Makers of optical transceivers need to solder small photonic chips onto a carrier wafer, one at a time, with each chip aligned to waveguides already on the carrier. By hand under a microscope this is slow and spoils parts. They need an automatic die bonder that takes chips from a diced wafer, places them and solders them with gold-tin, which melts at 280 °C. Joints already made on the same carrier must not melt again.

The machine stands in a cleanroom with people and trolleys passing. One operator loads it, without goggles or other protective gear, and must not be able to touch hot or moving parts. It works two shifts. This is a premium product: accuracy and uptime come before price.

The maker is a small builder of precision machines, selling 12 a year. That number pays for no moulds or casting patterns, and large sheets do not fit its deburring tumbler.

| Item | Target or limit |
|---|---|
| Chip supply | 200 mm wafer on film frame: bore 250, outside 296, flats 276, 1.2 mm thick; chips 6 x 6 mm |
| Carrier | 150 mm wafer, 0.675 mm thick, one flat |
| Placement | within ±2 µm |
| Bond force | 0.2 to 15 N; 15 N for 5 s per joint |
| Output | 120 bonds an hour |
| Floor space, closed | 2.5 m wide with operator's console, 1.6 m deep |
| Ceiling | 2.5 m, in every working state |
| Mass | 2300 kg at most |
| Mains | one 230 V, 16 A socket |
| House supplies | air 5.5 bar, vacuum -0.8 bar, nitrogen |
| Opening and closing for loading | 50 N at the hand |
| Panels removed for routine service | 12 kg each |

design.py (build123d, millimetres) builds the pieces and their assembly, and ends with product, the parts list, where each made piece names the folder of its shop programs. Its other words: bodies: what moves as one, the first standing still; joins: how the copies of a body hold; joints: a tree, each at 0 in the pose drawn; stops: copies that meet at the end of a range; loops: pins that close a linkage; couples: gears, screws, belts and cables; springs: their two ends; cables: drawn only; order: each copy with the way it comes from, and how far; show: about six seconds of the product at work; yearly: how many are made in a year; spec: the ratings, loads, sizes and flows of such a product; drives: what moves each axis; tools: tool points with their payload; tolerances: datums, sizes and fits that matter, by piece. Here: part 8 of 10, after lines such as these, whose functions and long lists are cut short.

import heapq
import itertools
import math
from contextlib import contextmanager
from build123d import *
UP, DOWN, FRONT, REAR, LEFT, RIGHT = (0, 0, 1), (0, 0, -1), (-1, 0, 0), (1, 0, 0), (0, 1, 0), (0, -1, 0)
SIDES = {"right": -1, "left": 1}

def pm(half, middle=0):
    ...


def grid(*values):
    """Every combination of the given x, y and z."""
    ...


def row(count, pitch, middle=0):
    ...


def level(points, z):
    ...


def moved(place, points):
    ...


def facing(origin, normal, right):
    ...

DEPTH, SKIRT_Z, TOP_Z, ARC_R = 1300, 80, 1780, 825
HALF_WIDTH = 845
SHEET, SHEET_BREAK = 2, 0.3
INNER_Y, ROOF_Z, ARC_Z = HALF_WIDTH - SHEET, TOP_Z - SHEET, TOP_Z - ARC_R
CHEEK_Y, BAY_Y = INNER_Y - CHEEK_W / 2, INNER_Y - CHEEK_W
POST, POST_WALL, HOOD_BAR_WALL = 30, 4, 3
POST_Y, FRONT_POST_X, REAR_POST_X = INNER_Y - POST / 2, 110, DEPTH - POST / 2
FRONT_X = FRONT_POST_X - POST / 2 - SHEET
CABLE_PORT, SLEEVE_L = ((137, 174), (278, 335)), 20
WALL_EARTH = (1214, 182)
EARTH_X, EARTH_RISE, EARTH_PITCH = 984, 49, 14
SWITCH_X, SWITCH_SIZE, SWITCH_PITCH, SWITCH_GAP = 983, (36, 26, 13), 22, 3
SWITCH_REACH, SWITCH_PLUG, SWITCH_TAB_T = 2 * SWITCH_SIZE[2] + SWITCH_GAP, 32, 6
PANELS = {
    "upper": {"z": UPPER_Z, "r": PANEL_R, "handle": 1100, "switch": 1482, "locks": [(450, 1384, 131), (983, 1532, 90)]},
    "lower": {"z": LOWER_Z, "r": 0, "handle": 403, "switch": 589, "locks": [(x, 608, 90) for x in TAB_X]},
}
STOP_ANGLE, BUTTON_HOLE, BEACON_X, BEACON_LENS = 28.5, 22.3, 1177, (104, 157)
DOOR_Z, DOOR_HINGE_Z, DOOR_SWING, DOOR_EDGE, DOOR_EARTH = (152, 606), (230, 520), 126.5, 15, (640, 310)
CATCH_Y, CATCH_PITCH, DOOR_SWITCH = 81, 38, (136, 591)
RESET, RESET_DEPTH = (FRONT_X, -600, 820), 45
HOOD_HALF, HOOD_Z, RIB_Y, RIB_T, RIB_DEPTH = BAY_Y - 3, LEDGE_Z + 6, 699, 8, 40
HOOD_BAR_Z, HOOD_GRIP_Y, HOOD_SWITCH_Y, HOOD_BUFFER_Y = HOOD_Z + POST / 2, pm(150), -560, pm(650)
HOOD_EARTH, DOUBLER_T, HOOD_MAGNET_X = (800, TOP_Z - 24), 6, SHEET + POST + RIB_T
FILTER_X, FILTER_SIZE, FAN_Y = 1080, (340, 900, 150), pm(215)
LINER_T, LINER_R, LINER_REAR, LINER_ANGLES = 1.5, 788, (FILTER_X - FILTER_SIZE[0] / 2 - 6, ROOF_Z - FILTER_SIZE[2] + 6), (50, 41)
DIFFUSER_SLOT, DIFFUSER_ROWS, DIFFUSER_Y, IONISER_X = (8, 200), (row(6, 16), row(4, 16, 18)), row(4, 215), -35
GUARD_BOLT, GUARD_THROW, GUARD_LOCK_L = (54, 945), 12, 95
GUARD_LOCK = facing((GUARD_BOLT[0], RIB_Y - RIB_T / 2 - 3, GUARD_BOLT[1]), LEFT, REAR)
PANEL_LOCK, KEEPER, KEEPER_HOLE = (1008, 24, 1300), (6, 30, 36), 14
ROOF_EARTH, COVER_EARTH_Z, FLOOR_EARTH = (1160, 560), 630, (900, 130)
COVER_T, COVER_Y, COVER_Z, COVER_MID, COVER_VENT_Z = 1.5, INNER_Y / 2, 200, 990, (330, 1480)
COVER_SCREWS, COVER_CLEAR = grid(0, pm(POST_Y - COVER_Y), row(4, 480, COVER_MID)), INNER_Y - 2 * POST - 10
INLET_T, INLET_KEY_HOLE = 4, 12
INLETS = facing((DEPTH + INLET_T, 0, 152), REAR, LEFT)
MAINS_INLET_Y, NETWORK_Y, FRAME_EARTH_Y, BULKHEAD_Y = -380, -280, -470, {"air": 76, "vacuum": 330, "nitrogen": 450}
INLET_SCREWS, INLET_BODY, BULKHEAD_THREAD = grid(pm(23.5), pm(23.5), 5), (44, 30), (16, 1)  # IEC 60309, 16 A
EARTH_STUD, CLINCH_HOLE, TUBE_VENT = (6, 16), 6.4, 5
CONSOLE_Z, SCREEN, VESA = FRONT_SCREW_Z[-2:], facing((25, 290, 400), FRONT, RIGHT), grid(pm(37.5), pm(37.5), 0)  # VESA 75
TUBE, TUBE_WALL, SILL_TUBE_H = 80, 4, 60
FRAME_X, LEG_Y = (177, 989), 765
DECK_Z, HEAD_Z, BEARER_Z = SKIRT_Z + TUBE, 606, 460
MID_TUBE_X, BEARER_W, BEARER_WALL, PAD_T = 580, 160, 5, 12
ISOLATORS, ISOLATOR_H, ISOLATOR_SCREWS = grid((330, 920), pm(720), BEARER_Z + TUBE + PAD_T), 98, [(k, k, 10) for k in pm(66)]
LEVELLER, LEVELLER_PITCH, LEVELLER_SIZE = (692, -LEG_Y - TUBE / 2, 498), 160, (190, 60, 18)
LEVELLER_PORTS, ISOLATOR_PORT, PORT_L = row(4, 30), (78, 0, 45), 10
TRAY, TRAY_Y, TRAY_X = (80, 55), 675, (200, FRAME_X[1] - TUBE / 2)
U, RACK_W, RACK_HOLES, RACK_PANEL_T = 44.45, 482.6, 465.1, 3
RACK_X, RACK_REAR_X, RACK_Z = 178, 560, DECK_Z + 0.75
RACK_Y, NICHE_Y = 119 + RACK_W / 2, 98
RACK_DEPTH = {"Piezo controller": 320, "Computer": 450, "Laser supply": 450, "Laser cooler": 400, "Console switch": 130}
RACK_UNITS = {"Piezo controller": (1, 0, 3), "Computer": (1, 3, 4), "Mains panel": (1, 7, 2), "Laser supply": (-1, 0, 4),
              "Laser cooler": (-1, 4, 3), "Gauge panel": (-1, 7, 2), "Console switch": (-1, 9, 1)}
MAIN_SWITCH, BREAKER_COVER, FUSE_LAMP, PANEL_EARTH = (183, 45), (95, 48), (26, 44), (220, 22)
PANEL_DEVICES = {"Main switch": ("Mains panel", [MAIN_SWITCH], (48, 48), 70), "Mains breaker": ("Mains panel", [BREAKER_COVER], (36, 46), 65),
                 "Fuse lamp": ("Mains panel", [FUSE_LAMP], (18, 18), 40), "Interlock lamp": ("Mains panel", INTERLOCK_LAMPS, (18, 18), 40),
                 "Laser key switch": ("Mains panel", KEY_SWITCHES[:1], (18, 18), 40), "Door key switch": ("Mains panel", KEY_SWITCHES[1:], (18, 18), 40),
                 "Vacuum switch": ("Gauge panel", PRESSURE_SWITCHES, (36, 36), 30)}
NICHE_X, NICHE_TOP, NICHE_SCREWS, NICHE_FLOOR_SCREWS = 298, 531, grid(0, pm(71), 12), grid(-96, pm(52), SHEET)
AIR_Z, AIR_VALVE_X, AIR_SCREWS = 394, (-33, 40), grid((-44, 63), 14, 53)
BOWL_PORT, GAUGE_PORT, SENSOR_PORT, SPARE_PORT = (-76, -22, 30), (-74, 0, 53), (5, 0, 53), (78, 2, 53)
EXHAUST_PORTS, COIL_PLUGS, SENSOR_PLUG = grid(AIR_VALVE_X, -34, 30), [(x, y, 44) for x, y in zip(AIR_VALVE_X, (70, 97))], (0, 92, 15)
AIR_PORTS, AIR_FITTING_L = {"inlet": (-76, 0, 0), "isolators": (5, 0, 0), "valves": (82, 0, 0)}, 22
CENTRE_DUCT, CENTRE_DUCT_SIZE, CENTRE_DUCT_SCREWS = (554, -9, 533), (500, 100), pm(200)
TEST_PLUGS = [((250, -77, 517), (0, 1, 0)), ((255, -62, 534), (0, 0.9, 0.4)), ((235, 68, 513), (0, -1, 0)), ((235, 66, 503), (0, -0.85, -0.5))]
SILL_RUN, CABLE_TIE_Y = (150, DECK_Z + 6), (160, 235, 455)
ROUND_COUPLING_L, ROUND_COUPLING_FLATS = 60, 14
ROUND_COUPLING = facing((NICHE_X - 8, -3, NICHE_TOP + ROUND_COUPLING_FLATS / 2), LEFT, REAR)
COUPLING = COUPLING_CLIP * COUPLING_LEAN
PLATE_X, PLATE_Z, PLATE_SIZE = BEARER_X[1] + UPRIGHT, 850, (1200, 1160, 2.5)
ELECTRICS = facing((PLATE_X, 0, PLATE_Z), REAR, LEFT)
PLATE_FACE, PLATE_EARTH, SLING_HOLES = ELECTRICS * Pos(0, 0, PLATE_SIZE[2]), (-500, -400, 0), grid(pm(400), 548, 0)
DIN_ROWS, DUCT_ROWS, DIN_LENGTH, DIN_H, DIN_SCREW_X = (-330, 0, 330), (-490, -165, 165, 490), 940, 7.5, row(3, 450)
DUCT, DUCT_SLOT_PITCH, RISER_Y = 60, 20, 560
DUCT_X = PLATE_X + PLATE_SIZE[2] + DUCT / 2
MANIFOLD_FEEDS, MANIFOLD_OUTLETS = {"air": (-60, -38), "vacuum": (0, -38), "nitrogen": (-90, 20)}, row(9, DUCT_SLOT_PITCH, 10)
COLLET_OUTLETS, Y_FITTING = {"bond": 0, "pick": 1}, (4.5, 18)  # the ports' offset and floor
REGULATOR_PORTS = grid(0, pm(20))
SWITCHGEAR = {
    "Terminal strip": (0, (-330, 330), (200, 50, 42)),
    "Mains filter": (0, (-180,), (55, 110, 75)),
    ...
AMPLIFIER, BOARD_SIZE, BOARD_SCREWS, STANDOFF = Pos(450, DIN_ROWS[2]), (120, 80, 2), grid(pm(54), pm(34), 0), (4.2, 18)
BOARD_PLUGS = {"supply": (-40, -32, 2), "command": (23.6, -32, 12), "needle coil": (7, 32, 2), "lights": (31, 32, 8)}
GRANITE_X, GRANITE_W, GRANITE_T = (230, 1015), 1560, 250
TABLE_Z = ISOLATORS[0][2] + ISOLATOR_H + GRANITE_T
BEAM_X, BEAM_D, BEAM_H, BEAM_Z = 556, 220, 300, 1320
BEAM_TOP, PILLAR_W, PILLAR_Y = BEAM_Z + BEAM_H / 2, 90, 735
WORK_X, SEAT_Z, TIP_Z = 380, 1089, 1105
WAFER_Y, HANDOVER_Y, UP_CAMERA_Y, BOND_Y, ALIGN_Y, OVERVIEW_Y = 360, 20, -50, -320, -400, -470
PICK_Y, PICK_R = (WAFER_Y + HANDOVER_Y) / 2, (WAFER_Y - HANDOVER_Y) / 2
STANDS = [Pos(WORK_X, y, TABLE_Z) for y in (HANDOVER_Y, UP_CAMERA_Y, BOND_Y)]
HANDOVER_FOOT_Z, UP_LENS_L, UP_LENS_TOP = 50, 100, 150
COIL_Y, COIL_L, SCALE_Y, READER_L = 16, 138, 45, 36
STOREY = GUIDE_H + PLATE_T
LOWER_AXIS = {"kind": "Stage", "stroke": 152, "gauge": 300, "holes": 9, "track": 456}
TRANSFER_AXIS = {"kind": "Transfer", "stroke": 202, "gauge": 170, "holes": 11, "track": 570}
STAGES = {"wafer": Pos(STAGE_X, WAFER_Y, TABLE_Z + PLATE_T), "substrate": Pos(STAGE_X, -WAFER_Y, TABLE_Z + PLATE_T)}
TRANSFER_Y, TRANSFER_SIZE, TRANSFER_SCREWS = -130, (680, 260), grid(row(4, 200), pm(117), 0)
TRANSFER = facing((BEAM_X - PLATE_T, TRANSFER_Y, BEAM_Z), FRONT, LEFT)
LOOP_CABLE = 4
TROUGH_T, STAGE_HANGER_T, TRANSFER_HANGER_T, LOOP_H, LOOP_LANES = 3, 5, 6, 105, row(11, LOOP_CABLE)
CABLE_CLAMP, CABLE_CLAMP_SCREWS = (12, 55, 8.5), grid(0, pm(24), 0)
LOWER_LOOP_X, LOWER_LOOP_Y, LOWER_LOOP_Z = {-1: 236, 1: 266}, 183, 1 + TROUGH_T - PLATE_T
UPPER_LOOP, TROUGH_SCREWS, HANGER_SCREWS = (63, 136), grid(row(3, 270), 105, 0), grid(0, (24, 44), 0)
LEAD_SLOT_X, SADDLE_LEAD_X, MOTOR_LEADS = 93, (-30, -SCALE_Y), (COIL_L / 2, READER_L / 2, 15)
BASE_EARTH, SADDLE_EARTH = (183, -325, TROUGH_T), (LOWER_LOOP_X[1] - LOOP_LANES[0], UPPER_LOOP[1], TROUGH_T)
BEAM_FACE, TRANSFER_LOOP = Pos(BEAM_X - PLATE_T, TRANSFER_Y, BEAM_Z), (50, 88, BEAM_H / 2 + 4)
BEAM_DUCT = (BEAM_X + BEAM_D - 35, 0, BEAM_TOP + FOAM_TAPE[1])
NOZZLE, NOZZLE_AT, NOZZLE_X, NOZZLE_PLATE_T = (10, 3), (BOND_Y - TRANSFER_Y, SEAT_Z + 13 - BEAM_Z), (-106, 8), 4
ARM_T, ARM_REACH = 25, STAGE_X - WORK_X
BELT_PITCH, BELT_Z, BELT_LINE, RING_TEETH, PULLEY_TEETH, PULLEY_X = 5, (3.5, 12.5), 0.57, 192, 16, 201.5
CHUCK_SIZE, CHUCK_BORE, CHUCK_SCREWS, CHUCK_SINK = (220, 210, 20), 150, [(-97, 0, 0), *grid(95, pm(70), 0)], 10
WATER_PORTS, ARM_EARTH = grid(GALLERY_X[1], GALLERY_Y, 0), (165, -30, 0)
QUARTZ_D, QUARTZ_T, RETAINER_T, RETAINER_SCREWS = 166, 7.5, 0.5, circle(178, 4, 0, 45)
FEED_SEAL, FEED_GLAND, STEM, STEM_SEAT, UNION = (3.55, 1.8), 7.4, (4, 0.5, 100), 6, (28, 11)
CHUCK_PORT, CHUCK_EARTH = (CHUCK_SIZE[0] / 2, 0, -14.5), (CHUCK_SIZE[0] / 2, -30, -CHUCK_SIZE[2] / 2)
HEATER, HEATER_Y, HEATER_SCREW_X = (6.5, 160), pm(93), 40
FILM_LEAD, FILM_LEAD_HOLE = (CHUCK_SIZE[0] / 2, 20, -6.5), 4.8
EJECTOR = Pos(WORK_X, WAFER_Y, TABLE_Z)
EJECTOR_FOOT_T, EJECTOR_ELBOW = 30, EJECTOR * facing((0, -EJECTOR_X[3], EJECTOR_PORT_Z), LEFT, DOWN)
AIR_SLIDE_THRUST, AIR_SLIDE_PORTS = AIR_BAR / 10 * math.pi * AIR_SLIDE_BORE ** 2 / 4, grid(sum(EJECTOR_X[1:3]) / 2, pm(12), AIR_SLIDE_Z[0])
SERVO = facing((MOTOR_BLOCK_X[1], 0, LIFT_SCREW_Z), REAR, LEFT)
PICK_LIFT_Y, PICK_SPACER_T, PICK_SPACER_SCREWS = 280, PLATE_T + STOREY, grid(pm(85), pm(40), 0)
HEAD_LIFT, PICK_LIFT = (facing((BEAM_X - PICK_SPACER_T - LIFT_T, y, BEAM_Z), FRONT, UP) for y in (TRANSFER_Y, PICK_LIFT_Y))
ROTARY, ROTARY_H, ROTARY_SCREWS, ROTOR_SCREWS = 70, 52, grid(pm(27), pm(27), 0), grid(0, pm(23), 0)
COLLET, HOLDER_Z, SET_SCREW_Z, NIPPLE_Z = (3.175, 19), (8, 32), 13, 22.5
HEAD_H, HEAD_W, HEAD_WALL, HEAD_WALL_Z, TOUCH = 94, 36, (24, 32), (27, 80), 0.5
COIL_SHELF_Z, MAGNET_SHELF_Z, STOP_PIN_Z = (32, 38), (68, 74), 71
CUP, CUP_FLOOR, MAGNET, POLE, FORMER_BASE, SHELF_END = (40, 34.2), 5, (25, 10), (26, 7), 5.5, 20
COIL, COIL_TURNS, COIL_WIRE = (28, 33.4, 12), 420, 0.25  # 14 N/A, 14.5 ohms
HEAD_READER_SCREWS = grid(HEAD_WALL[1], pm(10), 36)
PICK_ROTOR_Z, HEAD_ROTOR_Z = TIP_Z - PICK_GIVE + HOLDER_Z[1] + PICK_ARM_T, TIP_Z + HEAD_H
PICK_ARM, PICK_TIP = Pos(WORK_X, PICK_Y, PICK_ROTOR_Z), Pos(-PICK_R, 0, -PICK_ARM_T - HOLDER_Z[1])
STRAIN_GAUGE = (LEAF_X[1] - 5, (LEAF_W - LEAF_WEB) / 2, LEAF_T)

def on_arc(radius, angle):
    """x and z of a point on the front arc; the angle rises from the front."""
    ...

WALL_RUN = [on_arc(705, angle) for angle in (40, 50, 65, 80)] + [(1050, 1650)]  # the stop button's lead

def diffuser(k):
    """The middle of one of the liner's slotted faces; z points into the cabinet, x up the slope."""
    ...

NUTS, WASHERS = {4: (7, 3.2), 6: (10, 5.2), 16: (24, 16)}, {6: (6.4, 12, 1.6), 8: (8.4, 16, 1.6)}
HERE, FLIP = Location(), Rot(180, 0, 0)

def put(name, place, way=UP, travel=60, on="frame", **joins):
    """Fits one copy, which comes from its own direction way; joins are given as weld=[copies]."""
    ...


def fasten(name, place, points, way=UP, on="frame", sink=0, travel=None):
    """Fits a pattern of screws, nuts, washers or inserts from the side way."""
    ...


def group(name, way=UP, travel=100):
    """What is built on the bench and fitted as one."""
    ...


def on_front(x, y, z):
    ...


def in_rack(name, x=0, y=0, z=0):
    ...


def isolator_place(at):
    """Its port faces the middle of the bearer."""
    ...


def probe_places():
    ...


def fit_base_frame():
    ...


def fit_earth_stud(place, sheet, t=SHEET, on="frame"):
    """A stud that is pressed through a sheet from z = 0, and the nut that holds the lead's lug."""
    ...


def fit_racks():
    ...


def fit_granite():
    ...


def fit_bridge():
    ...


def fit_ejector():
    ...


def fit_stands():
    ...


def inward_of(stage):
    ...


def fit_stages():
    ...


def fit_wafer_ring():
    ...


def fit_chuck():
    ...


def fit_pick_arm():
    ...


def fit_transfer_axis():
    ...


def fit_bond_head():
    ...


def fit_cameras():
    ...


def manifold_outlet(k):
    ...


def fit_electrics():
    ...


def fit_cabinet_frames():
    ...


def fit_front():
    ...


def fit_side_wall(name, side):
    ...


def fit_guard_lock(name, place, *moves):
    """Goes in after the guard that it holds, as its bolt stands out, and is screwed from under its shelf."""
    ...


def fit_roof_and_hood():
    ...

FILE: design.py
def fit_covers_and_console():
    for name, y in zip(SIDES, pm(COVER_Y)):
        with group(name + " rear cover", REAR):
            cover = put("Rear cover", Pos(DEPTH, y))
            put("Cover stiffener", Pos(DEPTH, y, COVER_MID), FRONT, weld=cover)
            put("Vent baffle", Pos(DEPTH, y, COVER_VENT_Z[1]), FRONT, weld=cover)
            fit_earth_stud(on_front(DEPTH + COVER_T, y, COVER_EARTH_Z), cover, COVER_T)
        fasten("Button screw M5x10", Pos(DEPTH + COVER_T, y), COVER_SCREWS, REAR)
    at = Pos(FRONT_POST_X, HALF_WIDTH, CONSOLE_Z[0])
    column = put("Console column", at, LEFT)
    fasten("Button screw M8x40", HERE, grid(FRONT_POST_X, HALF_WIDTH + 8, CONSOLE_Z), LEFT)
    screen = at * SCREEN
    put("Monitor", screen)
    fasten("Cap screw M4x16", screen, level(VESA, -10), DOWN)
    put("Keyboard", at * Pos(-15, 295), rests=column)


fit_base_frame()
fit_racks()
fit_granite()
fit_ejector()
fit_stands()
fit_stages()
fit_wafer_ring()
fit_chuck()
fit_bridge()
fit_transfer_axis()
fit_bond_head()
fit_pick_arm()
fit_cameras()
fit_electrics()
fit_cabinet_frames()
fit_front()
for hand in SIDES.items():
    fit_side_wall(*hand)
fit_roof_and_hood()
# The hood's lock goes in through the rear, over the granite.
fit_guard_lock("guard lock", GUARD_LOCK, (0, -40, 0), (100, 0, 0), (0, -90, 0), (0, 0, 198), (780, 0, 0), (0, 150, 0), (500, 0, 0))
fit_covers_and_console()



# Each kind: diameter, finish, and bend radius in diameters.
MAINS, POWER, SIGNAL, EARTH = (7, "black rubber", 4), (5, "#2a4f90 plastic", 4), (5, "grey plastic", 4), (4, "#9bb82c plastic", 4)
SAFETY, DATA, VALVE, CONSOLE, COAX = (5, "#9a9c98 plastic", 4), (5, "#6a4a9a plastic", 4), (5, "#3a3c3f plastic", 4), (7, "#d9d6c6 plastic", 4), (3, "#9a9c98 plastic", 5)
AIR, VACUUM, NITROGEN, WATER = ((8, f"{colour} plastic", 11) for colour in ("#3f7fd0", "#d8d8d4", "#3fa060", "#24262a"))
THIN_AIR, THIN_VACUUM, THIN_NITROGEN = ((4, *kind[1:]) for kind in (AIR, VACUUM, NITROGEN))
SPRING_AIR, COLLET_VACUUM, FIBRE, PIEZO_LEAD = (6, *AIR[1:]), (3, *VACUUM[1:]), (6, "#e3bd22 plastic", 20), (4.5, *CONSOLE[1:])
MOTOR, ENCODER, LIGHT, LITZ = (LOOP_CABLE, "#d9741f plastic", 4), (LOOP_CABLE, *DATA[1:]), (3, "black rubber", 4), (2.5, "black rubber", 4)
THIN_WATER, FEEDER = (LOOP_CABLE, *WATER[1:]), (7, *POWER[1:])
# At the hot chuck: four nickel cores in glass braid for each heater and its sensor, and a bare nickel earth braid.
HEATING, HOT_EARTH = (LOOP_CABLE, "#d8d2c0 fabric", 4), (3, "nickel", 4)

# The middle lines of the ducts and trays.
TRAY_Z, CENTRE_Y, CENTRE_Z = DECK_Z + 28, CENTRE_DUCT[1], CENTRE_DUCT[2] + DUCT / 2
JAMB_X, BRANCH_X, DROP_X, RISER_TOP = FRONT_POST_X + (POST + PAD_T) / 2, CENTRE_DUCT[0] + CENTRE_DUCT_SCREWS[0], 870, 1560
DUCT_MOUTH = (CENTRE_DUCT[0] - CENTRE_DUCT_SIZE[0] / 2 + 10, CENTRE_Y, CENTRE_Z)
WAYS = [
    [DUCT_MOUTH, (BRANCH_X, CENTRE_Y, CENTRE_Z), (DROP_X, CENTRE_Y, CENTRE_Z), (DROP_X, CENTRE_Y, TRAY_Z), (FRAME_X[1], CENTRE_Y, TRAY_Z)],
    grid(BRANCH_X, pm(RISER_Y), CENTRE_Z),
    [(TRAY_X[0], -TRAY_Y, TRAY_Z), *grid(FRAME_X[1], pm(TRAY_Y), TRAY_Z), (TRAY_X[0], TRAY_Y, TRAY_Z)],
    *[[(FRAME_X[1], y, TRAY_Z), (DUCT_X, y, TRAY_Z), (DUCT_X, y, RISER_TOP)] for y in pm(RISER_Y)],
    *[grid(DUCT_X, pm(RISER_Y), PLATE_Z + y) for y in DUCT_ROWS],
    level([(DUCT_X, -RISER_Y), *grid(BEAM_DUCT[0], pm(RISER_Y)), (DUCT_X, RISER_Y)], BEAM_TOP + DUCT / 2),
]
# Each lane lies apart from all others, whichever way the duct runs; it lists the stretches that are taken.
LANES = {lane: set() for lane in sorted(((6.5 * i, 6.5 * j, 6.5 * ((i + j + 3) % 7 - 3)) for i, j in grid(row(7, 1), row(7, 1))), key=lambda lane: math.hypot(*lane))}
CABLES, LEADS_AT = [], {}


def cable(kind, *points, on="frame"):
    """A cable or hose along straight legs with round bends; a body's name in the list holds for the points after it.

    Where it turns right back from one body to the next, it rolls in a free half circle.
    """
    d, finish, bend = kind
    corners, bodies = [], []
    for p in points:
        if isinstance(p, str):
            on = p
        elif Vector(p) not in corners[-1:]:
            corners.append(Vector(p))
            bodies.append(on)
    legs = [b - a for a, b in zip(corners, corners[1:])]
    wanted = [0, *(bend * d * math.tan(math.radians(a.get_angle(b)) / 2) for a, b in zip(legs, legs[1:])), 0]
    rolling = [k for k in range(1, len(legs) - 1) if bodies[k] != bodies[k + 1] and legs[k - 1].get_angle(legs[k + 1]) > 179]
    for k in rolling:
        wanted[k] = wanted[k + 1] = legs[k].length / 2
    room = [min(1, (leg.length - 1) / (a + b + 1e-6)) for leg, a, b in zip(legs, wanted, wanted[1:])]
    trims = [trim * min(a, b) for trim, a, b in zip(wanted, [1, *room], [*room, 1])]
    through = []
    for k, leg in enumerate(legs):
        way = leg.normalized()
        for n, sign in () if k in rolling else ((k, 1), (k + 1, -1))[k > 0 and trims[k] < 0.5:]:
            through.append([bodies[n], [round(v, 1) for v in corners[n] + way * sign * trims[n]], [round(v, 3) for v in way]])
    CABLES.append({"d": d, "finish": finish, "through": through})


def shortest_way(start, end):
    """The corners from one point in the ducts to another."""
    knots = {start, end, *(p for way in WAYS for p in way)}
    straights = [[p for p in knots if math.dist(a, p) + math.dist(p, b) < math.dist(a, b) + 1e-6] for way in WAYS for a, b in zip(way, way[1:])]
    queue, seen = [(0, [start])], set()
    while True:
        length, path = heapq.heappop(queue)
        if path[-1] == end:
            return path
        if path[-1] not in seen:
            seen.add(path[-1])
            for p in {p for straight in straights if path[-1] in straight for p in straight} - seen:
                heapq.heappush(queue, (length + math.dist(path[-1], p) + 1, [*path, p]))


def wire(kind, source, *loads):
    """Lays a cable from source to each load, in the free lane that leaves its bends most room. An end lists its points from the terminal to a duct, or names a device."""
    d, _, bend = kind
    for load in loads:
        start, end = (terminal(*e) if isinstance(e, tuple) else e for e in (source, load))
        path, entries = [Vector(p) for p in shortest_way(start[-1], end[-1])], [(Vector(e[-1]) - Vector(e[-2])).normalized() for e in (start, end)]
        stretches = {tuple(round(v / 20) for v in a + (b - a).normalized() * s) for a, b in zip(path, path[1:]) for s in range(0, int((b - a).length), 10)}
        free = [lane for lane, taken in LANES.items() if not taken & stretches]
        lane = min(free, key=lambda lane: sum(max(0, bend * d - DUCT / 2 - way.dot(Vector(lane))) ** 2 for way in entries))
        LANES[lane] |= stretches
        laid = [p + Vector(lane) for p in path]
        for k, way in ((0, (path[1] - path[0]).normalized()), (-1, (path[-1] - path[-2]).normalized())):
            laid[k] -= way * way.dot(Vector(lane))
        cable(kind, *end[:-1], "frame", *laid[::-1], *start[-2::-1])


def next_free(key, places):
    """Hands out the terminals of a device in turn."""
    LEADS_AT[key] = LEADS_AT.get(key, -1) + 1
    return places[LEADS_AT[key] % len(places)]


def terminal(name, side=0, k=0):
    """From the back of a rack unit or panel device, or from the lower (-1) or upper (1) terminals of a device on the plate."""
    if name in RACK_DEPTH:
        rack, lowest, units = RACK_UNITS[name]
        x, y, z = in_rack(name, rack * (next_free(name, (190, 40, -110, -140, 160, 130, 100, 70)) - 4 * lowest), units * U / 2, -RACK_DEPTH[name]).position
        if x < BRANCH_X:
            return [(x, y, z), (BRANCH_X, y, CENTRE_Z)]
        return to_cross_tray((x, y, z))
    if name in PANEL_DEVICES:
        x, y, z = device_back(name, k, side)
        return [(x, y, z), (x + 35, y, z), (BRANCH_X, y, z - 10), (BRANCH_X, y, CENTRE_Z)] if y < 0 else [(x, y, z), (x + 35, y, z), (BRANCH_X, y, CENTRE_Z)]
    rail, places, (width, height, _) = SWITCHGEAR[name]
    slots = sorted((y for y in row(51, DUCT_SLOT_PITCH) if abs(y - places[k]) <= max(width / 2 - 3, 10)), key=lambda y: abs(y - places[k]))
    rise, y = next_free((name, side, k), grid((0, -8, 6, -15), slots))
    return [(DUCT_X + rise, y, PLATE_Z + DIN_ROWS[rail] + side * height / 2), (DUCT_X, y, PLATE_Z + DUCT_ROWS[rail + (side > 0)])]


def device_back(name, k=0, side=0):
    panel, points, _, depth = PANEL_DEVICES[name]
    return tuple(in_rack(panel, points[k][0] + 10 * side, points[k][1], RACK_PANEL_T - depth).position)


def board_plug(name):
    u, v, _ = BOARD_PLUGS[name]
    u += next_free(name, (0, -3, 3.5, -6, 6.5, 9.5))
    (x, y, z), duct = (ELECTRICS * AMPLIFIER * Pos(u, v, STANDOFF[1] + BOARD_SIZE[2])).position, PLATE_Z + DUCT_ROWS[2 + (v > 0)]
    slot = round(y / DUCT_SLOT_PITCH) * DUCT_SLOT_PITCH
    return [(x, y, z), (x + 45, y, z), (x + 45, slot, z + math.copysign(40, v)), *grid(DUCT_X, slot, (duct - math.copysign(45, v), duct))]


def inlet_back(y, depth, up=0):
    return tuple((INLETS * Pos(y, up, -depth)).position)


def from_inlet(y, depth):
    x, _, z = inlet_back(y, depth)
    return [(x, y, z), (x - 70, y, z), (DUCT_X, y, 245), (FRAME_X[1], y, 245), (FRAME_X[1], y, TRAY_Z)]


def to_riser(*points):
    """On from the last point, level, to the nearer riser or down into its top."""
    _, y, z = points[-1]
    riser = math.copysign(RISER_Y, y)
    return [*points, *dict.fromkeys(p for p in ((DUCT_X, y, z), (DUCT_X, riser, z), (DUCT_X, riser, min(z, RISER_TOP))) if p != points[-1])]


def to_cross_tray(*points):
    """On from the last point, back over the rack units and down into the tray behind them."""
    _, y, z = points[-1]
    return [*points, (680, y, z), (DROP_X, y, 320), (FRAME_X[1], y, 320), (FRAME_X[1], y, TRAY_Z)]


def down_the_jamb(*points):
    """On from the last point, down behind the front panel and into the side tray."""
    x, y, _ = points[-1]
    return [*points, (x, y, TRAY_Z), (TRAY_X[0] - 20, math.copysign(TRAY_Y, y), TRAY_Z), (TRAY_X[0] + 60, math.copysign(TRAY_Y, y), TRAY_Z)]


def through_port(k):
    """From under the console down the left wall, in through its port and round the front leg."""
    x, z, gap = sum(CABLE_PORT[0]) / 2 + 10 * k, sum(CABLE_PORT[1]) / 2, LEG_Y + TUBE / 2 + 4
    return [(x + 60, HALF_WIDTH + 60, CONSOLE_Z[0] - 100), *grid(x, HALF_WIDTH + 40, (420, z - 6)), *grid(x, gap, (z - 6, 380 - 10 * k)),
            (270 - 10 * k, gap, 380 - 10 * k), (270 - 10 * k, TRAY_Y + 10 * k, 290)]


def monitor_lead(k):
    x, y, z = (Pos(FRONT_POST_X, HALF_WIDTH, CONSOLE_Z[0]) * SCREEN * Pos(80 + 20 * k, -100, 7)).position
    return [(x, y, z), (x, y, z - 40), (x + 95 + 10 * k, HALF_WIDTH + 60, z - 130), *through_port(k)]


def lay_mains():
    feed, out = ("Terminal strip", -1), ("Terminal strip", 1)
    breaker = [("Circuit breaker", 1, k) for k in range(6)]
    wire(MAINS, feed, from_inlet(MAINS_INLET_Y, INLET_BODY[1]), ("Main switch", 1))
    (x0, y0, z0), (x1, y1, z1) = device_back("Main switch", side=-1), device_back("Mains breaker", side=1)
    cable(MAINS, (x0, y0, z0), (x0 + 40, y0, z0), (x0 + 40, y1, z1), (x1, y1, z1))
    wire(MAINS, ("Mains breaker", -1), ("Mains filter", 1))
    wire(MAINS, ("Mains filter", -1), ("Circuit breaker", -1, 0))
    for k in range(5):
        (x, y, z), _ = terminal("Circuit breaker", -1, k)
        cable((3.5, *MAINS[1:]), *[(x + 15 + 6 * (k % 2), SWITCHGEAR["Circuit breaker"][1][n], z - drop) for n, drop in ((k, 0), (k, 30), (k + 1, 30), (k + 1, 0))])
    wire(MAINS, breaker[0], ("Logic supply", -1))
    wire(MAINS, breaker[1], ("Contactor", 1, 0))
    wire(MAINS, ("Contactor", -1, 0), ("Contactor", -1, 1))
    wire(MAINS, ("Contactor", 1, 1), ("Drive supply", -1), ("Heater controller", -1))
    wire(MAINS, breaker[2], ("Contactor", 1, 2))
    wire(MAINS, ("Contactor", -1, 2), ("Laser supply",))
    wire(MAINS, breaker[3], ("Laser cooler",))
    wire(MAINS, breaker[4], out)
    wire(MAINS, feed, ("Computer",), ("Piezo controller",), ("Console switch",), [*monitor_lead(-1), (280, TRAY_Y, TRAY_Z)])
    wire(MAINS, breaker[5], to_riser((DUCT_X, FILTER_SIZE[1] / 2, ROOF_Z - 90)))

def lay_low_voltage():
    wire(POWER, ("Logic supply", 1), ("Fuse block", -1))
    x, y, z = LEVELLER[0] + LEVELLER_SIZE[0] / 2, LEVELLER[1] - LEVELLER_SIZE[2] / 2, LEVELLER[2]
    ix, iy, iz = moved(diffuser(1) * Pos(IONISER_X, 0, LINER_T) * FLIP, [(0, 400, -15)])[0]
    beside = FILTER_SIZE[1] / 2 + 8
    ioniser = to_riser("hood", (ix, iy, iz), (ix, beside, iz), (430, beside, 1650), (800, beside, 1690), (850, 520, 1690), "frame", (950, 520, 1620), (1020, 520, 1620))
    wire(POWER, ("Fuse block", -1), ("Motion controller", 1), ("Heater controller", 1), *grid("Safety relay", 1, (0, 1)), ioniser)
    wire(POWER, ("Fuse block", 1), ("Fuse lamp",), to_riser((x, y, z - 15), (x + 120, y, z - 15), (x + 180, y, 430)))
    for k, (px, py, pz) in enumerate(probe_places()):
        end = math.copysign(LEVELLER_SIZE[0] / 2, px - LEVELLER[0])
        turn = LEVELLER[0] + end * (1.35 + 0.1 * k)
        cable(SIGNAL, (px, py - 10, pz + 65), (px, py - 55, pz + 72), *([(turn, y + 120, pz + 72)] if py > 0 else []),
              (turn, y, pz + 65), (turn, y, z + 8 * k), (LEVELLER[0] + end, y, z + 8 * k))
    drives = [*grid("Servo drive", -1, (0, 1, 2)), ("Stepper drive", -1, 0)]
    wire(FEEDER, ("Drive supply", 1), ("Fuse block", -1))
    wire(POWER, ("Fuse block", -1), *drives, ("Bond amplifier", -1))
    for source, load in zip([("Motion controller", 1), *drives], drives):
        wire(DATA, source, load)


def lay_safety_loop():
    loop, plug = ("Terminal strip", -1, 1), SWITCH_SIZE[0] / 2 + SWITCH_PLUG
    for side in pm(1):
        button = [(x, side * CHEEK_Y, z) for x, z in (on_arc(ARC_R - depth, STOP_ANGLE) for depth in (48, 120))]
        wire(SAFETY, ("Safety relay", 1, 0), to_riser(*button, *[(x, side * (INNER_Y - 7), z) for x, z in WALL_RUN]))
        for kind, panel in PANELS.items():
            y, z = side * (INNER_Y - SWITCH_REACH + SWITCH_SIZE[2] / 2), panel["switch"] - plug
            slot = z - 30 - (z - 30 - PLATE_Z) % DUCT_SLOT_PITCH
            run = [(SWITCH_X, y, z), (SWITCH_X, y, slot)]
            if kind == "upper":  # the switch is wired through the panel's guard lock
                rear, top = PANEL_LOCK[0] + GUARD_LOCK_L, PANEL_LOCK[2] + 15
                cable(SAFETY, run[0], *grid((SWITCH_X, rear - 45), y, slot - 15), (rear - 45, y, top))
                run = [(rear - 8, y, top), (DUCT_X, y, slot)]
            wire(SAFETY, loop, to_riser(*run))
        x, y, z = FRONT_POST_X + POST / 2 - SWITCH_SIZE[2] / 2, side * (DOOR_SWITCH[0] + plug), DOOR_SWITCH[1]
        wire(SAFETY, loop, down_the_jamb((x, y, z), (x, y + side * 25, z), (JAMB_X, y + side * 80, z + 6), (JAMB_X, y + side * 130, z + 25), (JAMB_X, side * 655, z + 25)))
    x = HOOD_MAGNET_X + SWITCH_REACH - SWITCH_SIZE[2] / 2
    wire(SAFETY, loop, down_the_jamb((x, HOOD_SWITCH_Y - plug, HOOD_BAR_Z), (x, -665, HOOD_BAR_Z), (JAMB_X, -665, HOOD_BAR_Z)))
    x, y, z = Vector(RESET) + (RESET_DEPTH, 0, 0)
    wire(SAFETY, loop, down_the_jamb((x, y, z), *grid(x + 30, (y, -TRAY_Y), z), (JAMB_X, -TRAY_Y, z - 70)))
    for u, source in zip(pm(6), (loop, ("Heater controller", -1))):  # the guard lock's contacts and its solenoid
        x, y, z = moved(GUARD_LOCK, [(0, u, -GUARD_LOCK_L)])[0]
        wire(SAFETY, source, down_the_jamb((x, y, z), (x, y - 30, z), (JAMB_X, y - 30, z), (JAMB_X, TRAY_Y - u, z)))
    stop_relay, guard_relay = grid("Safety relay", -1, (0, 1))
    wire(SAFETY, ("Terminal strip", 1, 1), stop_relay, guard_relay)  # the reset button to both, the guards to the second
    wire(SAFETY, stop_relay, guard_relay, ("Contactor", 1, 2))  # the stop relay feeds the guard relay's contacts, and switches the laser's mains
    wire(SAFETY, guard_relay, *grid("Contactor", 1, (0, 1)), ("Laser supply",))
    wire(POWER, ("Safety relay", 1, 1), board_plug("supply"))
    wire(SIGNAL, ("Safety relay", 1, 1), ("Door key switch",), ("Laser key switch",), *grid("Interlock lamp", 0, (0, 1)), ("Motion controller", 1))


def lay_signals():
    air, inputs = on_front(NICHE_X, 0, AIR_Z), ("Motion controller", -1)
    wire(SIGNAL, ("Motion controller", 1), board_plug("command"), ("Bond amplifier", -1), ("Heater controller", 1), to_riser((BEACON_X, -CHEEK_Y, TOP_Z - 12), (BEACON_X, -CHEEK_Y, TOP_Z - 110)))
    wire(DATA, ("Computer",), inputs, from_inlet(NETWORK_Y, 32), ("Console switch",))
    wire(SIGNAL, inputs, ("Valve manifold", -1), ("Laser supply",), ("Piezo controller",), *grid("Vacuum switch", 1, (0, 1)))
    for k, (x, y, z) in enumerate(moved(air, [Vector(COIL_PLUGS[0]) + (0, 0, 6), Vector(SENSOR_PORT) + SENSOR_PLUG, Vector(COIL_PLUGS[1]) + (0, 0, 6)])):
        lead = [(x, y, z), (x, y, z + 44) if k == 1 else (x - 22 - 7 * k, y, z), (226 - 6 * k, 60, 447 + 4 * k), (247, 92 - 6 * k, 447 + 4 * k), (247, 92 - 6 * k, 560 - 4 * k)]
        if k == 1:
            before, plug, socket, after = moved(ROUND_COUPLING, grid(0, 0, (55, *pm(-ROUND_COUPLING_L / 2), -62)))
            cable(VALVE, *lead, before, plug)
            wire(VALVE, inputs, [socket, after, (270, after[1], 578), (270, -15, 578), DUCT_MOUTH])
        else:
            wire(VALVE, ("Safety relay", -1, 1) if k else inputs, [*lead, (262, 15, 568), DUCT_MOUTH])  # the second valve dumps the manifold's air
    for k, ((x, y, z), way) in enumerate(TEST_PLUGS):
        back, side = Vector(x, y, z) - Vector(way) * 40, math.copysign(1, y)
        wire(COAX, ("Motion controller", -1), [Vector(x, y, z) + Vector(way) * 14, back, (300 + 8 * (k % 2), side * 125, 540), (BRANCH_X, side * (100 + 8 * (k % 2)), CENTRE_Z)])


def lay_console_leads():
    """From the console switch to the coupling in the niche, and on along the sill to monitor and keyboard."""
    x, y, z = FRONT_POST_X + 60, HALF_WIDTH + 130, CONSOLE_Z[0] + 8
    keyboard = [(x, y, z), (x + 70, y, z), (x + 70, y - 40, z - 60), *through_port(1)]
    for k, (u, lead) in enumerate(zip(pm(5), (monitor_lead(0), keyboard))):
        wire(CONSOLE, ("Console switch",), [*moved(COUPLING, grid(u, 28, (-15, -35))), (280, CENTRE_Y - u, CENTRE_Z + 5), DUCT_MOUTH])
        sill_x, sill_z = SILL_RUN[0] + u, SILL_RUN[1]
        cable(CONSOLE, *lead, (270 - 10 * k, TRAY_Y + 10 * k, sill_z + 6), (sill_x, TRAY_Y + 10 * k, sill_z), (sill_x, 130, sill_z),
              (sill_x, 70 + 2 * u, sill_z + 20 + u), *grid(200 + u, NICHE_Y - 5, (240, 450)), *moved(COUPLING, grid(u, (-75, -44), 0)))


def lay_earth():
    """A star from the terminal strip; the panels hang on their wall's terminal by leads that let them be set down."""
    rail, lug = ("Terminal strip", -1), SHEET + NUTS[6][1] + 2
    (x, y, z), (x1, y1, z1) = inlet_back(FRAME_EARTH_Y, lug + INLET_T - SHEET), inlet_back(MAINS_INLET_Y, INLET_BODY[1], -12)
    cable(EARTH, (x1, y1, z1), (x1 - 25, y1, z1), (x1 - 25, y1 - 35, z), (x, y + 25, z), (x, y + 3, z))
    wire(EARTH, rail, from_inlet(FRAME_EARTH_Y, EARTH_STUD[1]))
    x, y, z = (ELECTRICS * Pos(*PLATE_EARTH[:2], lug)).position
    wire(EARTH, rail, [(x, y, z - 3), (DUCT_X, y, PLATE_Z + DUCT_ROWS[0])])
    x, y, z = in_rack("Mains panel", *PANEL_EARTH, -NUTS[4][1] - 2).position
    wire(EARTH, rail, [(x, y, z), (x + 130, y, z), (BRANCH_X, y, CENTRE_Z)])
    for name, side in SIDES.items():
        (x, z), y, post = WALL_EARTH, side * (INNER_Y - 10), EARTH_PITCH / 2
        wire(EARTH, rail, [*grid(x - post, (y, y - side * 60), z), (x, side * RISER_Y, 250), (DUCT_X, side * RISER_Y, 250)])
        for k, (kind, panel) in enumerate(PANELS.items()):
            high, inside = panel["z"][0] + EARTH_RISE, y - side * 18
            cable(EARTH, f"{name} {kind} panel", *grid(EARTH_X - post, (y, inside), high), "frame", (1110, inside, high + 150 * k - 30),
                  (x - 8 * k, inside, high + 180 * k - 120), *grid(x - 8 * k, y + side * 5, (z + 40, z + 7)))
        y, z = side * DOOR_EARTH[0], DOOR_EARTH[1]
        wire(EARTH, rail, down_the_jamb(f"{name} door", (FRONT_X + lug, y, z + 3), (FRONT_X + lug, y, z + 130), "frame", (JAMB_X + 10, y, z + 130), (JAMB_X + 10, y, z)))
        x, y, z = DEPTH - lug + SHEET, side * COVER_Y, COVER_EARTH_Z
        wire(EARTH, rail, to_riser((x, y + side * 3, z), (x, side * (RISER_Y + 80), z)))
    x, y = FLOOR_EARTH
    wire(EARTH, rail, [(x, y, SKIRT_Z - COVER_T + EARTH_STUD[1]), (x, y, 260), (FRAME_X[1], y, 260), (FRAME_X[1], y, TRAY_Z)])
    wire(EARTH, rail, to_riser(*grid(*ROOF_EARTH, (TOP_Z - EARTH_STUD[1], TOP_Z - 70))))
    (x, z), y = HOOD_EARTH, RIB_T / 2 + 3 - RIB_Y
    wire(EARTH, rail, to_riser("hood", (x, y, z - 3), (x, y + 40, z - 3), (x, y + 40, z - 70), "frame", (940, y + 40, z - 110), (1000, y + 40, z - 60)))


def manifold_port(u, v, reach, name="Valve manifold"):
    """The floor of a push-in port, and a point that far behind it."""
    rail, (middle,), (_, _, depth) = SWITCHGEAR[name]
    return moved(PLATE_FACE * Pos(middle + u, DIN_ROWS[rail] + v, DIN_H + depth), [(0, 0, 0), (0, 0, reach)])


def lay_hoses():
    air, leveller, under = on_front(NICHE_X, 0, AIR_Z), facing(LEVELLER, RIGHT, REAR), 235
    inlet, branch, outlet = moved(air, level(AIR_PORTS.values(), PORT_L - AIR_FITTING_L))
    house = {gas: inlet_back(y, AIR_FITTING_L - PORT_L) for gas, y in BULKHEAD_Y.items()}
    _, y, z = house["air"]
    cable(AIR, house["air"], (1210, y, z), (1100, y, under), (720, y, under), (450, y, AIR_Z), inlet)
    port, behind = manifold_port(*MANIFOLD_FEEDS["air"], 105)
    cable(AIR, outlet, (450, outlet[1], AIR_Z), (620, outlet[1], under + 15), (800, outlet[1], under + 15), (800, port[1], under + 15), (behind[0], port[1], under), behind, port)
    for kind, (x, y, z), (port, behind) in ((VACUUM, house["vacuum"], manifold_port(*MANIFOLD_FEEDS["vacuum"], 105)),
                                            (NITROGEN, house["nitrogen"], manifold_port(*REGULATOR_PORTS[0], 105, "Nitrogen regulator"))):
        cable(kind, (x, y, z), (x - 110, y, z), (x - 110, y, 400), (behind[0], y, 600), behind, port)
    cable(NITROGEN, *manifold_port(*REGULATOR_PORTS[1], 120, "Nitrogen regulator"), *manifold_port(*MANIFOLD_FEEDS["nitrogen"], 120)[::-1])
    x, y, z = (leveller * Pos(0, -LEVELLER_SIZE[1] / 2, LEVELLER_SIZE[2] / 2)).position
    cable(AIR, branch, (420, branch[1], AIR_Z), (x, branch[1], 350), (x, y, 350), (x, y, z))
    ports = moved(leveller, grid(LEVELLER_PORTS, LEVELLER_SIZE[1] / 2, LEVELLER_SIZE[2] / 2))
    for (x, y, z), at in zip(ports, (ISOLATORS[k] for k in (0, 1, 3, 2))):
        port = moved(isolator_place(at), [ISOLATOR_PORT])[0]
        over = TABLE_Z - GRANITE_T - 25
        cable(SPRING_AIR, (x, y, z), (x, y, over), *[(x, at[1] - 200, over)] * (at[1] > 0), (x - 12 * (at[1] < 0), at[1], port[2]), port)
    for collet, k in COLLET_OUTLETS.items():
        hose(THIN_VACUUM, to_cross_tray(device_back("Vacuum switch", k, -1)), collet)
    back = RACK_X + RACK_DEPTH["Laser supply"]
    for y in pm(20, -RACK_Y - 170):
        cable(WATER, (back, y, 215), (back + 110, y, 215), (back + 110, y, 410), (RACK_X + RACK_DEPTH["Laser cooler"], y, 410))
    cable(FIBRE, (back, BOND_Y - 20, 260), (back + 200, BOND_Y - 20, 260), (back + 200, BOND_Y, 505), (WORK_X, BOND_Y, 505), (WORK_X, BOND_Y, TABLE_Z + 5))


def shifted(origin, items, inward=1):
    """The points of a run about another origin; the names of bodies pass through."""
    return [p if isinstance(p, str) else tuple(origin.position + Vector(p[0], inward * p[1], p[2])) for p in items]


def servo_drive(axis):
    return "Servo drive", 1, ["substrate x", "substrate y", "transfer", "head lift", "head turn", "pick swing", "pick lift", "wafer y", "wafer x"].index(axis) // 3


def hose(kind, load, collet=None):
    """Lays a hose through the ducts from the next outlet of the valve manifold, or from the Y on a collet's outlet."""
    if collet:
        x, y, z = Vector(manifold_outlet(COLLET_OUTLETS[collet])) + (next_free(collet, pm(Y_FITTING[0])), 0, Y_FITTING[1])
    else:
        x, y, z = manifold_outlet(next_free("outlets", range(len(COLLET_OUTLETS), len(MANIFOLD_OUTLETS))))
    wire(kind, [(x, y, z), (x, y, z + 2 * PORT_L), (DUCT_X, y, PLATE_Z + DUCT_ROWS[SWITCHGEAR["Valve manifold"][0] + 1])], load)


def to_beam_duct(*points):
    """On from the last point, through the nearest slot of the duct on the beam."""
    slot, z = round(points[-1][1] / DUCT_SLOT_PITCH) * DUCT_SLOT_PITCH, max(points[-1][2], BEAM_TOP + 12)
    return [*points, (BEAM_DUCT[0] - DUCT / 2 - 8, slot, z), (BEAM_DUCT[0], slot, BEAM_TOP + DUCT / 2)]


def under_granite(*points):
    """On from the last point, down through the granite and into the bundle behind the rack fronts."""
    x, y, _ = points[-1]
    aside = math.copysign(max(abs(y), 130), y)
    return [*points, "frame", (x, y, CENTRE_Z + 60), *[(BRANCH_X, aside, CENTRE_Z + 60)] * (aside != y), (BRANCH_X, aside, CENTRE_Z)]


def lay_stage_lines(name):
    at, inward, table, saddle = STAGES[name], inward_of(name), name + " x", name + " y"
    bend, low, floor = (LOWER_AXIS["stroke"] + LOOP_H + CABLE_CLAMP[0]) / 2, LOWER_LOOP_Z + LOOP_CABLE / 2, STOREY + TROUGH_T + LOOP_CABLE / 2
    (coil_end, reader_end, lead_z), top, on_arm = MOTOR_LEADS, floor + LOOP_H, 2 * STOREY + ARM_T + 4

    def lower_loop(k, *points):
        x, out = LOWER_LOOP_X[inward] - LOOP_LANES[k], -285 - LOOP_LANES[k]
        return shifted(at, [*points, (x, points[-1][1], low + LOOP_H), (x, LOWER_LOOP_Y + bend, low + LOOP_H),
                            "frame", (x, LOWER_LOOP_Y + bend, low), (x, out, low), (345, out, low + 5)], inward)

    def from_saddle(k, *points):
        y = UPPER_LOOP[1] + LOOP_LANES[k]
        return lower_loop(k, *points, (110, y, floor), (170, y, low + LOOP_H))

    def upper_loop(k, *points):
        y = UPPER_LOOP[1] + LOOP_LANES[k]
        return [table, *points, (points[-1][0], y, top), (UPPER_LOOP[0] - bend, y, top), saddle, (UPPER_LOOP[0] - bend, y, floor)]

    def from_table(*points):
        k = next_free(table, (6, 7, 8, 9, 10, 3, 2, 1))
        return from_saddle(k, *upper_loop(k, *points))

    for k, (kind, end, across) in enumerate(((MOTOR, coil_end, COIL_Y), (ENCODER, reader_end, SCALE_Y))):
        x, y = SADDLE_LEAD_X[k], UPPER_LOOP[1] + LOOP_LANES[4 + k]
        aside = [(-across, end + 14, lead_z), (x, end + 38, lead_z)] if x != -across else []
        wire(kind, servo_drive(saddle), to_riser(*from_saddle(4 + k, saddle, (-across, end, lead_z), *aside, (x, y, lead_z), (x, y, floor))))
        y, z = inward * across, STOREY + lead_z
        wire(kind, servo_drive(table), to_riser(*from_table((end, y, z), (LEAD_SLOT_X, y, z), (LEAD_SLOT_X + 6 * k, y, top))))
    if name == "wafer":
        x, z = PULLEY_X - ARM_REACH + 21, on_arm + 60
        wire(MOTOR, ("Stepper drive", 1), to_riser(*from_table((x, 0, z), (x + 35, 0, z), (x + 75, 0, on_arm), (105, 0, on_arm))))
    else:
        seat = SEAT_Z - at.position.Z
        for k, y in enumerate(HEATER_Y, 1):
            z, near = seat - CHUCK_SIZE[2] / 2, math.copysign(7, y)
            wire(HEATING, ("Heater controller", 1), to_riser(*from_table((HEATER[1] / 2 - ARM_REACH, y, z), (-180, y, z), (-80, near, on_arm), (99 + 6 * k, near, on_arm))))
        _, y, z = Vector(FILM_LEAD) + (0, 0, seat - 0.2)
        rim = math.sqrt((QUARTZ_D / 2) ** 2 - y ** 2) - ARM_REACH
        wire(HEATING, ("Heater controller", 1), to_riser(*from_table((rim, y, z), (-80, y, z), (0, 0, on_arm), (117, 0, on_arm))))
        union = CHUCK_PORT[0] + STEM_SEAT + STEM[2] + UNION[0] - 2 * UNION[1] - ARM_REACH
        hose(THIN_VACUUM, to_riser(*from_table((union, 0, seat + CHUCK_PORT[2]), (135, 0, top))))
        for k, (x, y, _) in enumerate(WATER_PORTS):  # the water keeps out of the ducts
            lane, z = -26 + 6 * k, on_arm + 3
            *run, (_, out, rear) = from_table((x + 5 - ARM_REACH, y, z), (-170, y, z), (-60, lane, z + 8 * k), (150 + 6 * k, lane, z + 8 * k))
            drop, port = GRANITE_X[1] + 45, (RACK_X + RACK_DEPTH["Laser cooler"], -430 - 20 * k, 355)
            cable(THIN_WATER, *run, (drop, out, rear), (drop, out, port[2]), (760, port[1], port[2]), port)
        (x, y, z), (x1, y1, _), (x2, y2, _), (x3, y3, _) = Vector(CHUCK_EARTH) + (4 - ARM_REACH, 0, seat), ARM_EARTH, SADDLE_EARTH, BASE_EARTH
        cable(HOT_EARTH, *shifted(at, [(x, y, z), (x1 - ARM_REACH, y1, z), (x1 - ARM_REACH, y1, on_arm)]), on=table)
        arm = [(x1 + 2 - ARM_REACH, y1, on_arm - 1), (-130, y1, on_arm - 1), (-60, -14, on_arm - 1), (123, -14, on_arm - 1)]
        cable(EARTH, *shifted(at, [*upper_loop(0, *arm), (x2 - 40, UPPER_LOOP[1] + LOOP_LANES[0], floor), (x2 - 3, y2 - 2, floor)]))
        wire(EARTH, ("Terminal strip", -1), to_riser(*lower_loop(0, saddle, (x2, y2, floor + 2))),
             to_riser(*shifted(at, [(x3 + 3, y3, TROUGH_T + 3), (345, y3, 10)])))


def lay_head_lines():
    (loop_x, loop_y, low), tip = moved(BEAM_FACE * Pos(0, 0, LOOP_CABLE / 2), [TRANSFER_LOOP])[0], Pos(WORK_X, TRANSFER_Y, TIP_Z)
    bend, top, (coil_end, reader_end, lead_z) = loop_y + (TRANSFER_AXIS["stroke"] + LOOP_H + CABLE_CLAMP[0]) / 2, low + LOOP_H, MOTOR_LEADS

    def from_carriage(k, *points):
        x = loop_x + LOOP_LANES[k + 2]
        return [*points, (x, loop_y - 30 - 6 * k, top), (x, bend, top), "frame", (x, bend, low), (x, -220 + DUCT_SLOT_PITCH * k, low)]

    def from_lift(k, *points):
        x, y, _ = points[-1]
        return from_carriage(k, *points, "head lift", (x, y, 1440), (x - 35, y, 1540), "transfer", (x + 45, loop_y - 30 - 6 * k, top + 25), (500, loop_y - 30 - 6 * k, top))

    def from_head(k, *points):
        """Up the outside of the head, along its groove and through the rotary drive's bore."""
        return from_lift(k, "head turn", *shifted(tip, [*points, (*points[-1][:2], HEAD_H + 15)]))

    for k, (kind, end, across) in enumerate(((MOTOR, coil_end, COIL_Y), (ENCODER, reader_end, SCALE_Y))):
        *lead, (x, y, z) = moved(TRANSFER, [(end, across, lead_z), (LEAD_SLOT_X, across, lead_z), (LEAD_SLOT_X, across, STOREY + 18 + 7 * k)])
        wire(kind, servo_drive("transfer"), to_beam_duct(*from_carriage(k, "transfer", *lead, (x, y, z), (x, y, top))))
    x, y, z = servo_lead(HEAD_LIFT)
    wire(MOTOR, servo_drive("head lift"), to_beam_duct(*from_carriage(2, "transfer", (x, y, z), (x, y + 26, z), (x, y + 26, top))))
    wire(MOTOR, servo_drive("head turn"), to_beam_duct(*from_lift(3, "head lift", *shifted(tip, grid(10, (ROTARY / 2, ROTARY / 2 + 25), HEAD_H + 30)))))
    groove, reader, coil = HEAD_H - 5, HEAD_READER_SCREWS[0][2], COIL_SHELF_Z[1] + FORMER_BASE + 0.5
    wire(LITZ, ("Motion controller", 1), to_beam_duct(*from_head(4, (HEAD_WALL[1] + 3, 2, reader), (45, 2, reader), (45, 2, groove), (1, 2, groove))))
    wire(LITZ, ("Bond amplifier", 1), to_beam_duct(*from_head(5, (-COIL[1] / 2, -2, coil), (-42, -2, coil + 2), (-42, -2, groove), (1, -2, groove))))
    hose(COLLET_VACUUM, to_beam_duct(*from_head(6, (-12.5, 0, NIPPLE_Z), *grid((-28, -48), 0, NIPPLE_Z - 1), *grid((-48, -28, -12, -2), 1, groove))), "bond")


def servo_lead(lift):
    return moved(lift * SERVO, [(20, 0, 80)])[0]


def lay_pick_lines():
    def from_lift(k, *points):
        x, y, _ = points[-1]
        lane = PICK_LIFT_Y + 36 + 5 * k
        return [*points, "pick lift", (x, y, 1280), (x, lane, 1400), (x - 20, lane, 1490), "frame", (x + 60, lane, 1560), (BEAM_X + 40, lane, BEAM_TOP + 12)]

    x, y, z = servo_lead(PICK_LIFT)
    wire(MOTOR, servo_drive("pick lift"), to_beam_duct((x + 20, y - 20, z), (x + 60, y - 20, z), (BEAM_X + 60, y - 20, BEAM_TOP + 12)))
    wire(MOTOR, servo_drive("pick swing"), to_beam_duct(*from_lift(0, "pick lift", *grid(WORK_X + 10, (PICK_Y + ROTARY / 2, PICK_Y + 60), PICK_ROTOR_Z + 30))))
    nipple, (x, y, z) = PICK_TIP.position.Z + NIPPLE_Z, STRAIN_GAUGE
    run = ["pick give", *grid((12.5 - PICK_R, 40 - PICK_R), 0, nipple), "pick swing", *grid((-60, 0), -1.5, -32), (0, -1.5, 18)]
    hose(COLLET_VACUUM, to_beam_duct(*from_lift(1, *shifted(PICK_ARM, run))), "pick")
    run = ["pick swing", (x + 2.5, y, z + 1), (x + 2.5, y, 14), (-90, 2, 14), (-60, 2, -26), (0, 2, -26), (0, 2, 18)]
    wire(LITZ, ("Motion controller", 1), to_beam_duct(*from_lift(2, *shifted(PICK_ARM, run))))


def lay_ejector_and_stands():
    under = CENTRE_Z - 40 - TABLE_Z
    for x, y, foot in AIR_SLIDE_PORTS:
        hose(THIN_AIR, to_cross_tray(*shifted(EJECTOR, [(x, y, foot + PORT_L), (x, y, under)])))
    wire(LIGHT, ("Motion controller", -1), under_granite(*shifted(EJECTOR, [(x, -20, foot)])))
    loop = ["ejector lift", *grid(0, 0, (6, -310)), "frame", *grid(0, -80, (-310, -265))]
    wire(LIGHT, board_plug("needle coil"), shifted(EJECTOR, [*loop, *grid(BRANCH_X - WORK_X, -130, (-265, CENTRE_Z - TABLE_Z))]))
    x, y, z = moved(EJECTOR_ELBOW, [(5, 0, 7)])[0]
    hose(THIN_VACUUM, to_cross_tray("ejector lift", (x, y, z), (x, y, 570), "frame", (x + 100, y, 570), (x + 100, y, 640)))
    hose(THIN_VACUUM, to_cross_tray(*grid(WORK_X, HANDOVER_Y, (TABLE_Z + HANDOVER_FOOT_Z - 3, 620)), (480, 140, 620)))
    x, y, z = moved(BEAM_FACE, [(NOZZLE_X[1] + 3, *NOZZLE_AT)])[0]
    hose(THIN_NITROGEN, [(x, y, z), *grid(BEAM_X + BEAM_D + 50, y, (z, BEAM_TOP + DUCT / 2)), (BEAM_DUCT[0], y, BEAM_TOP + DUCT / 2)])
    wire(DATA, ("Computer",), under_granite((WORK_X - 5, UP_CAMERA_Y, TABLE_Z + 8)))
    wire(LIGHT, board_plug("lights"), under_granite(*shifted(STANDS[1], [(25, 0, UP_LENS_TOP + 7), (40, 0, UP_LENS_TOP + 7), (40, 0, 4), (8, 0, 4)])))
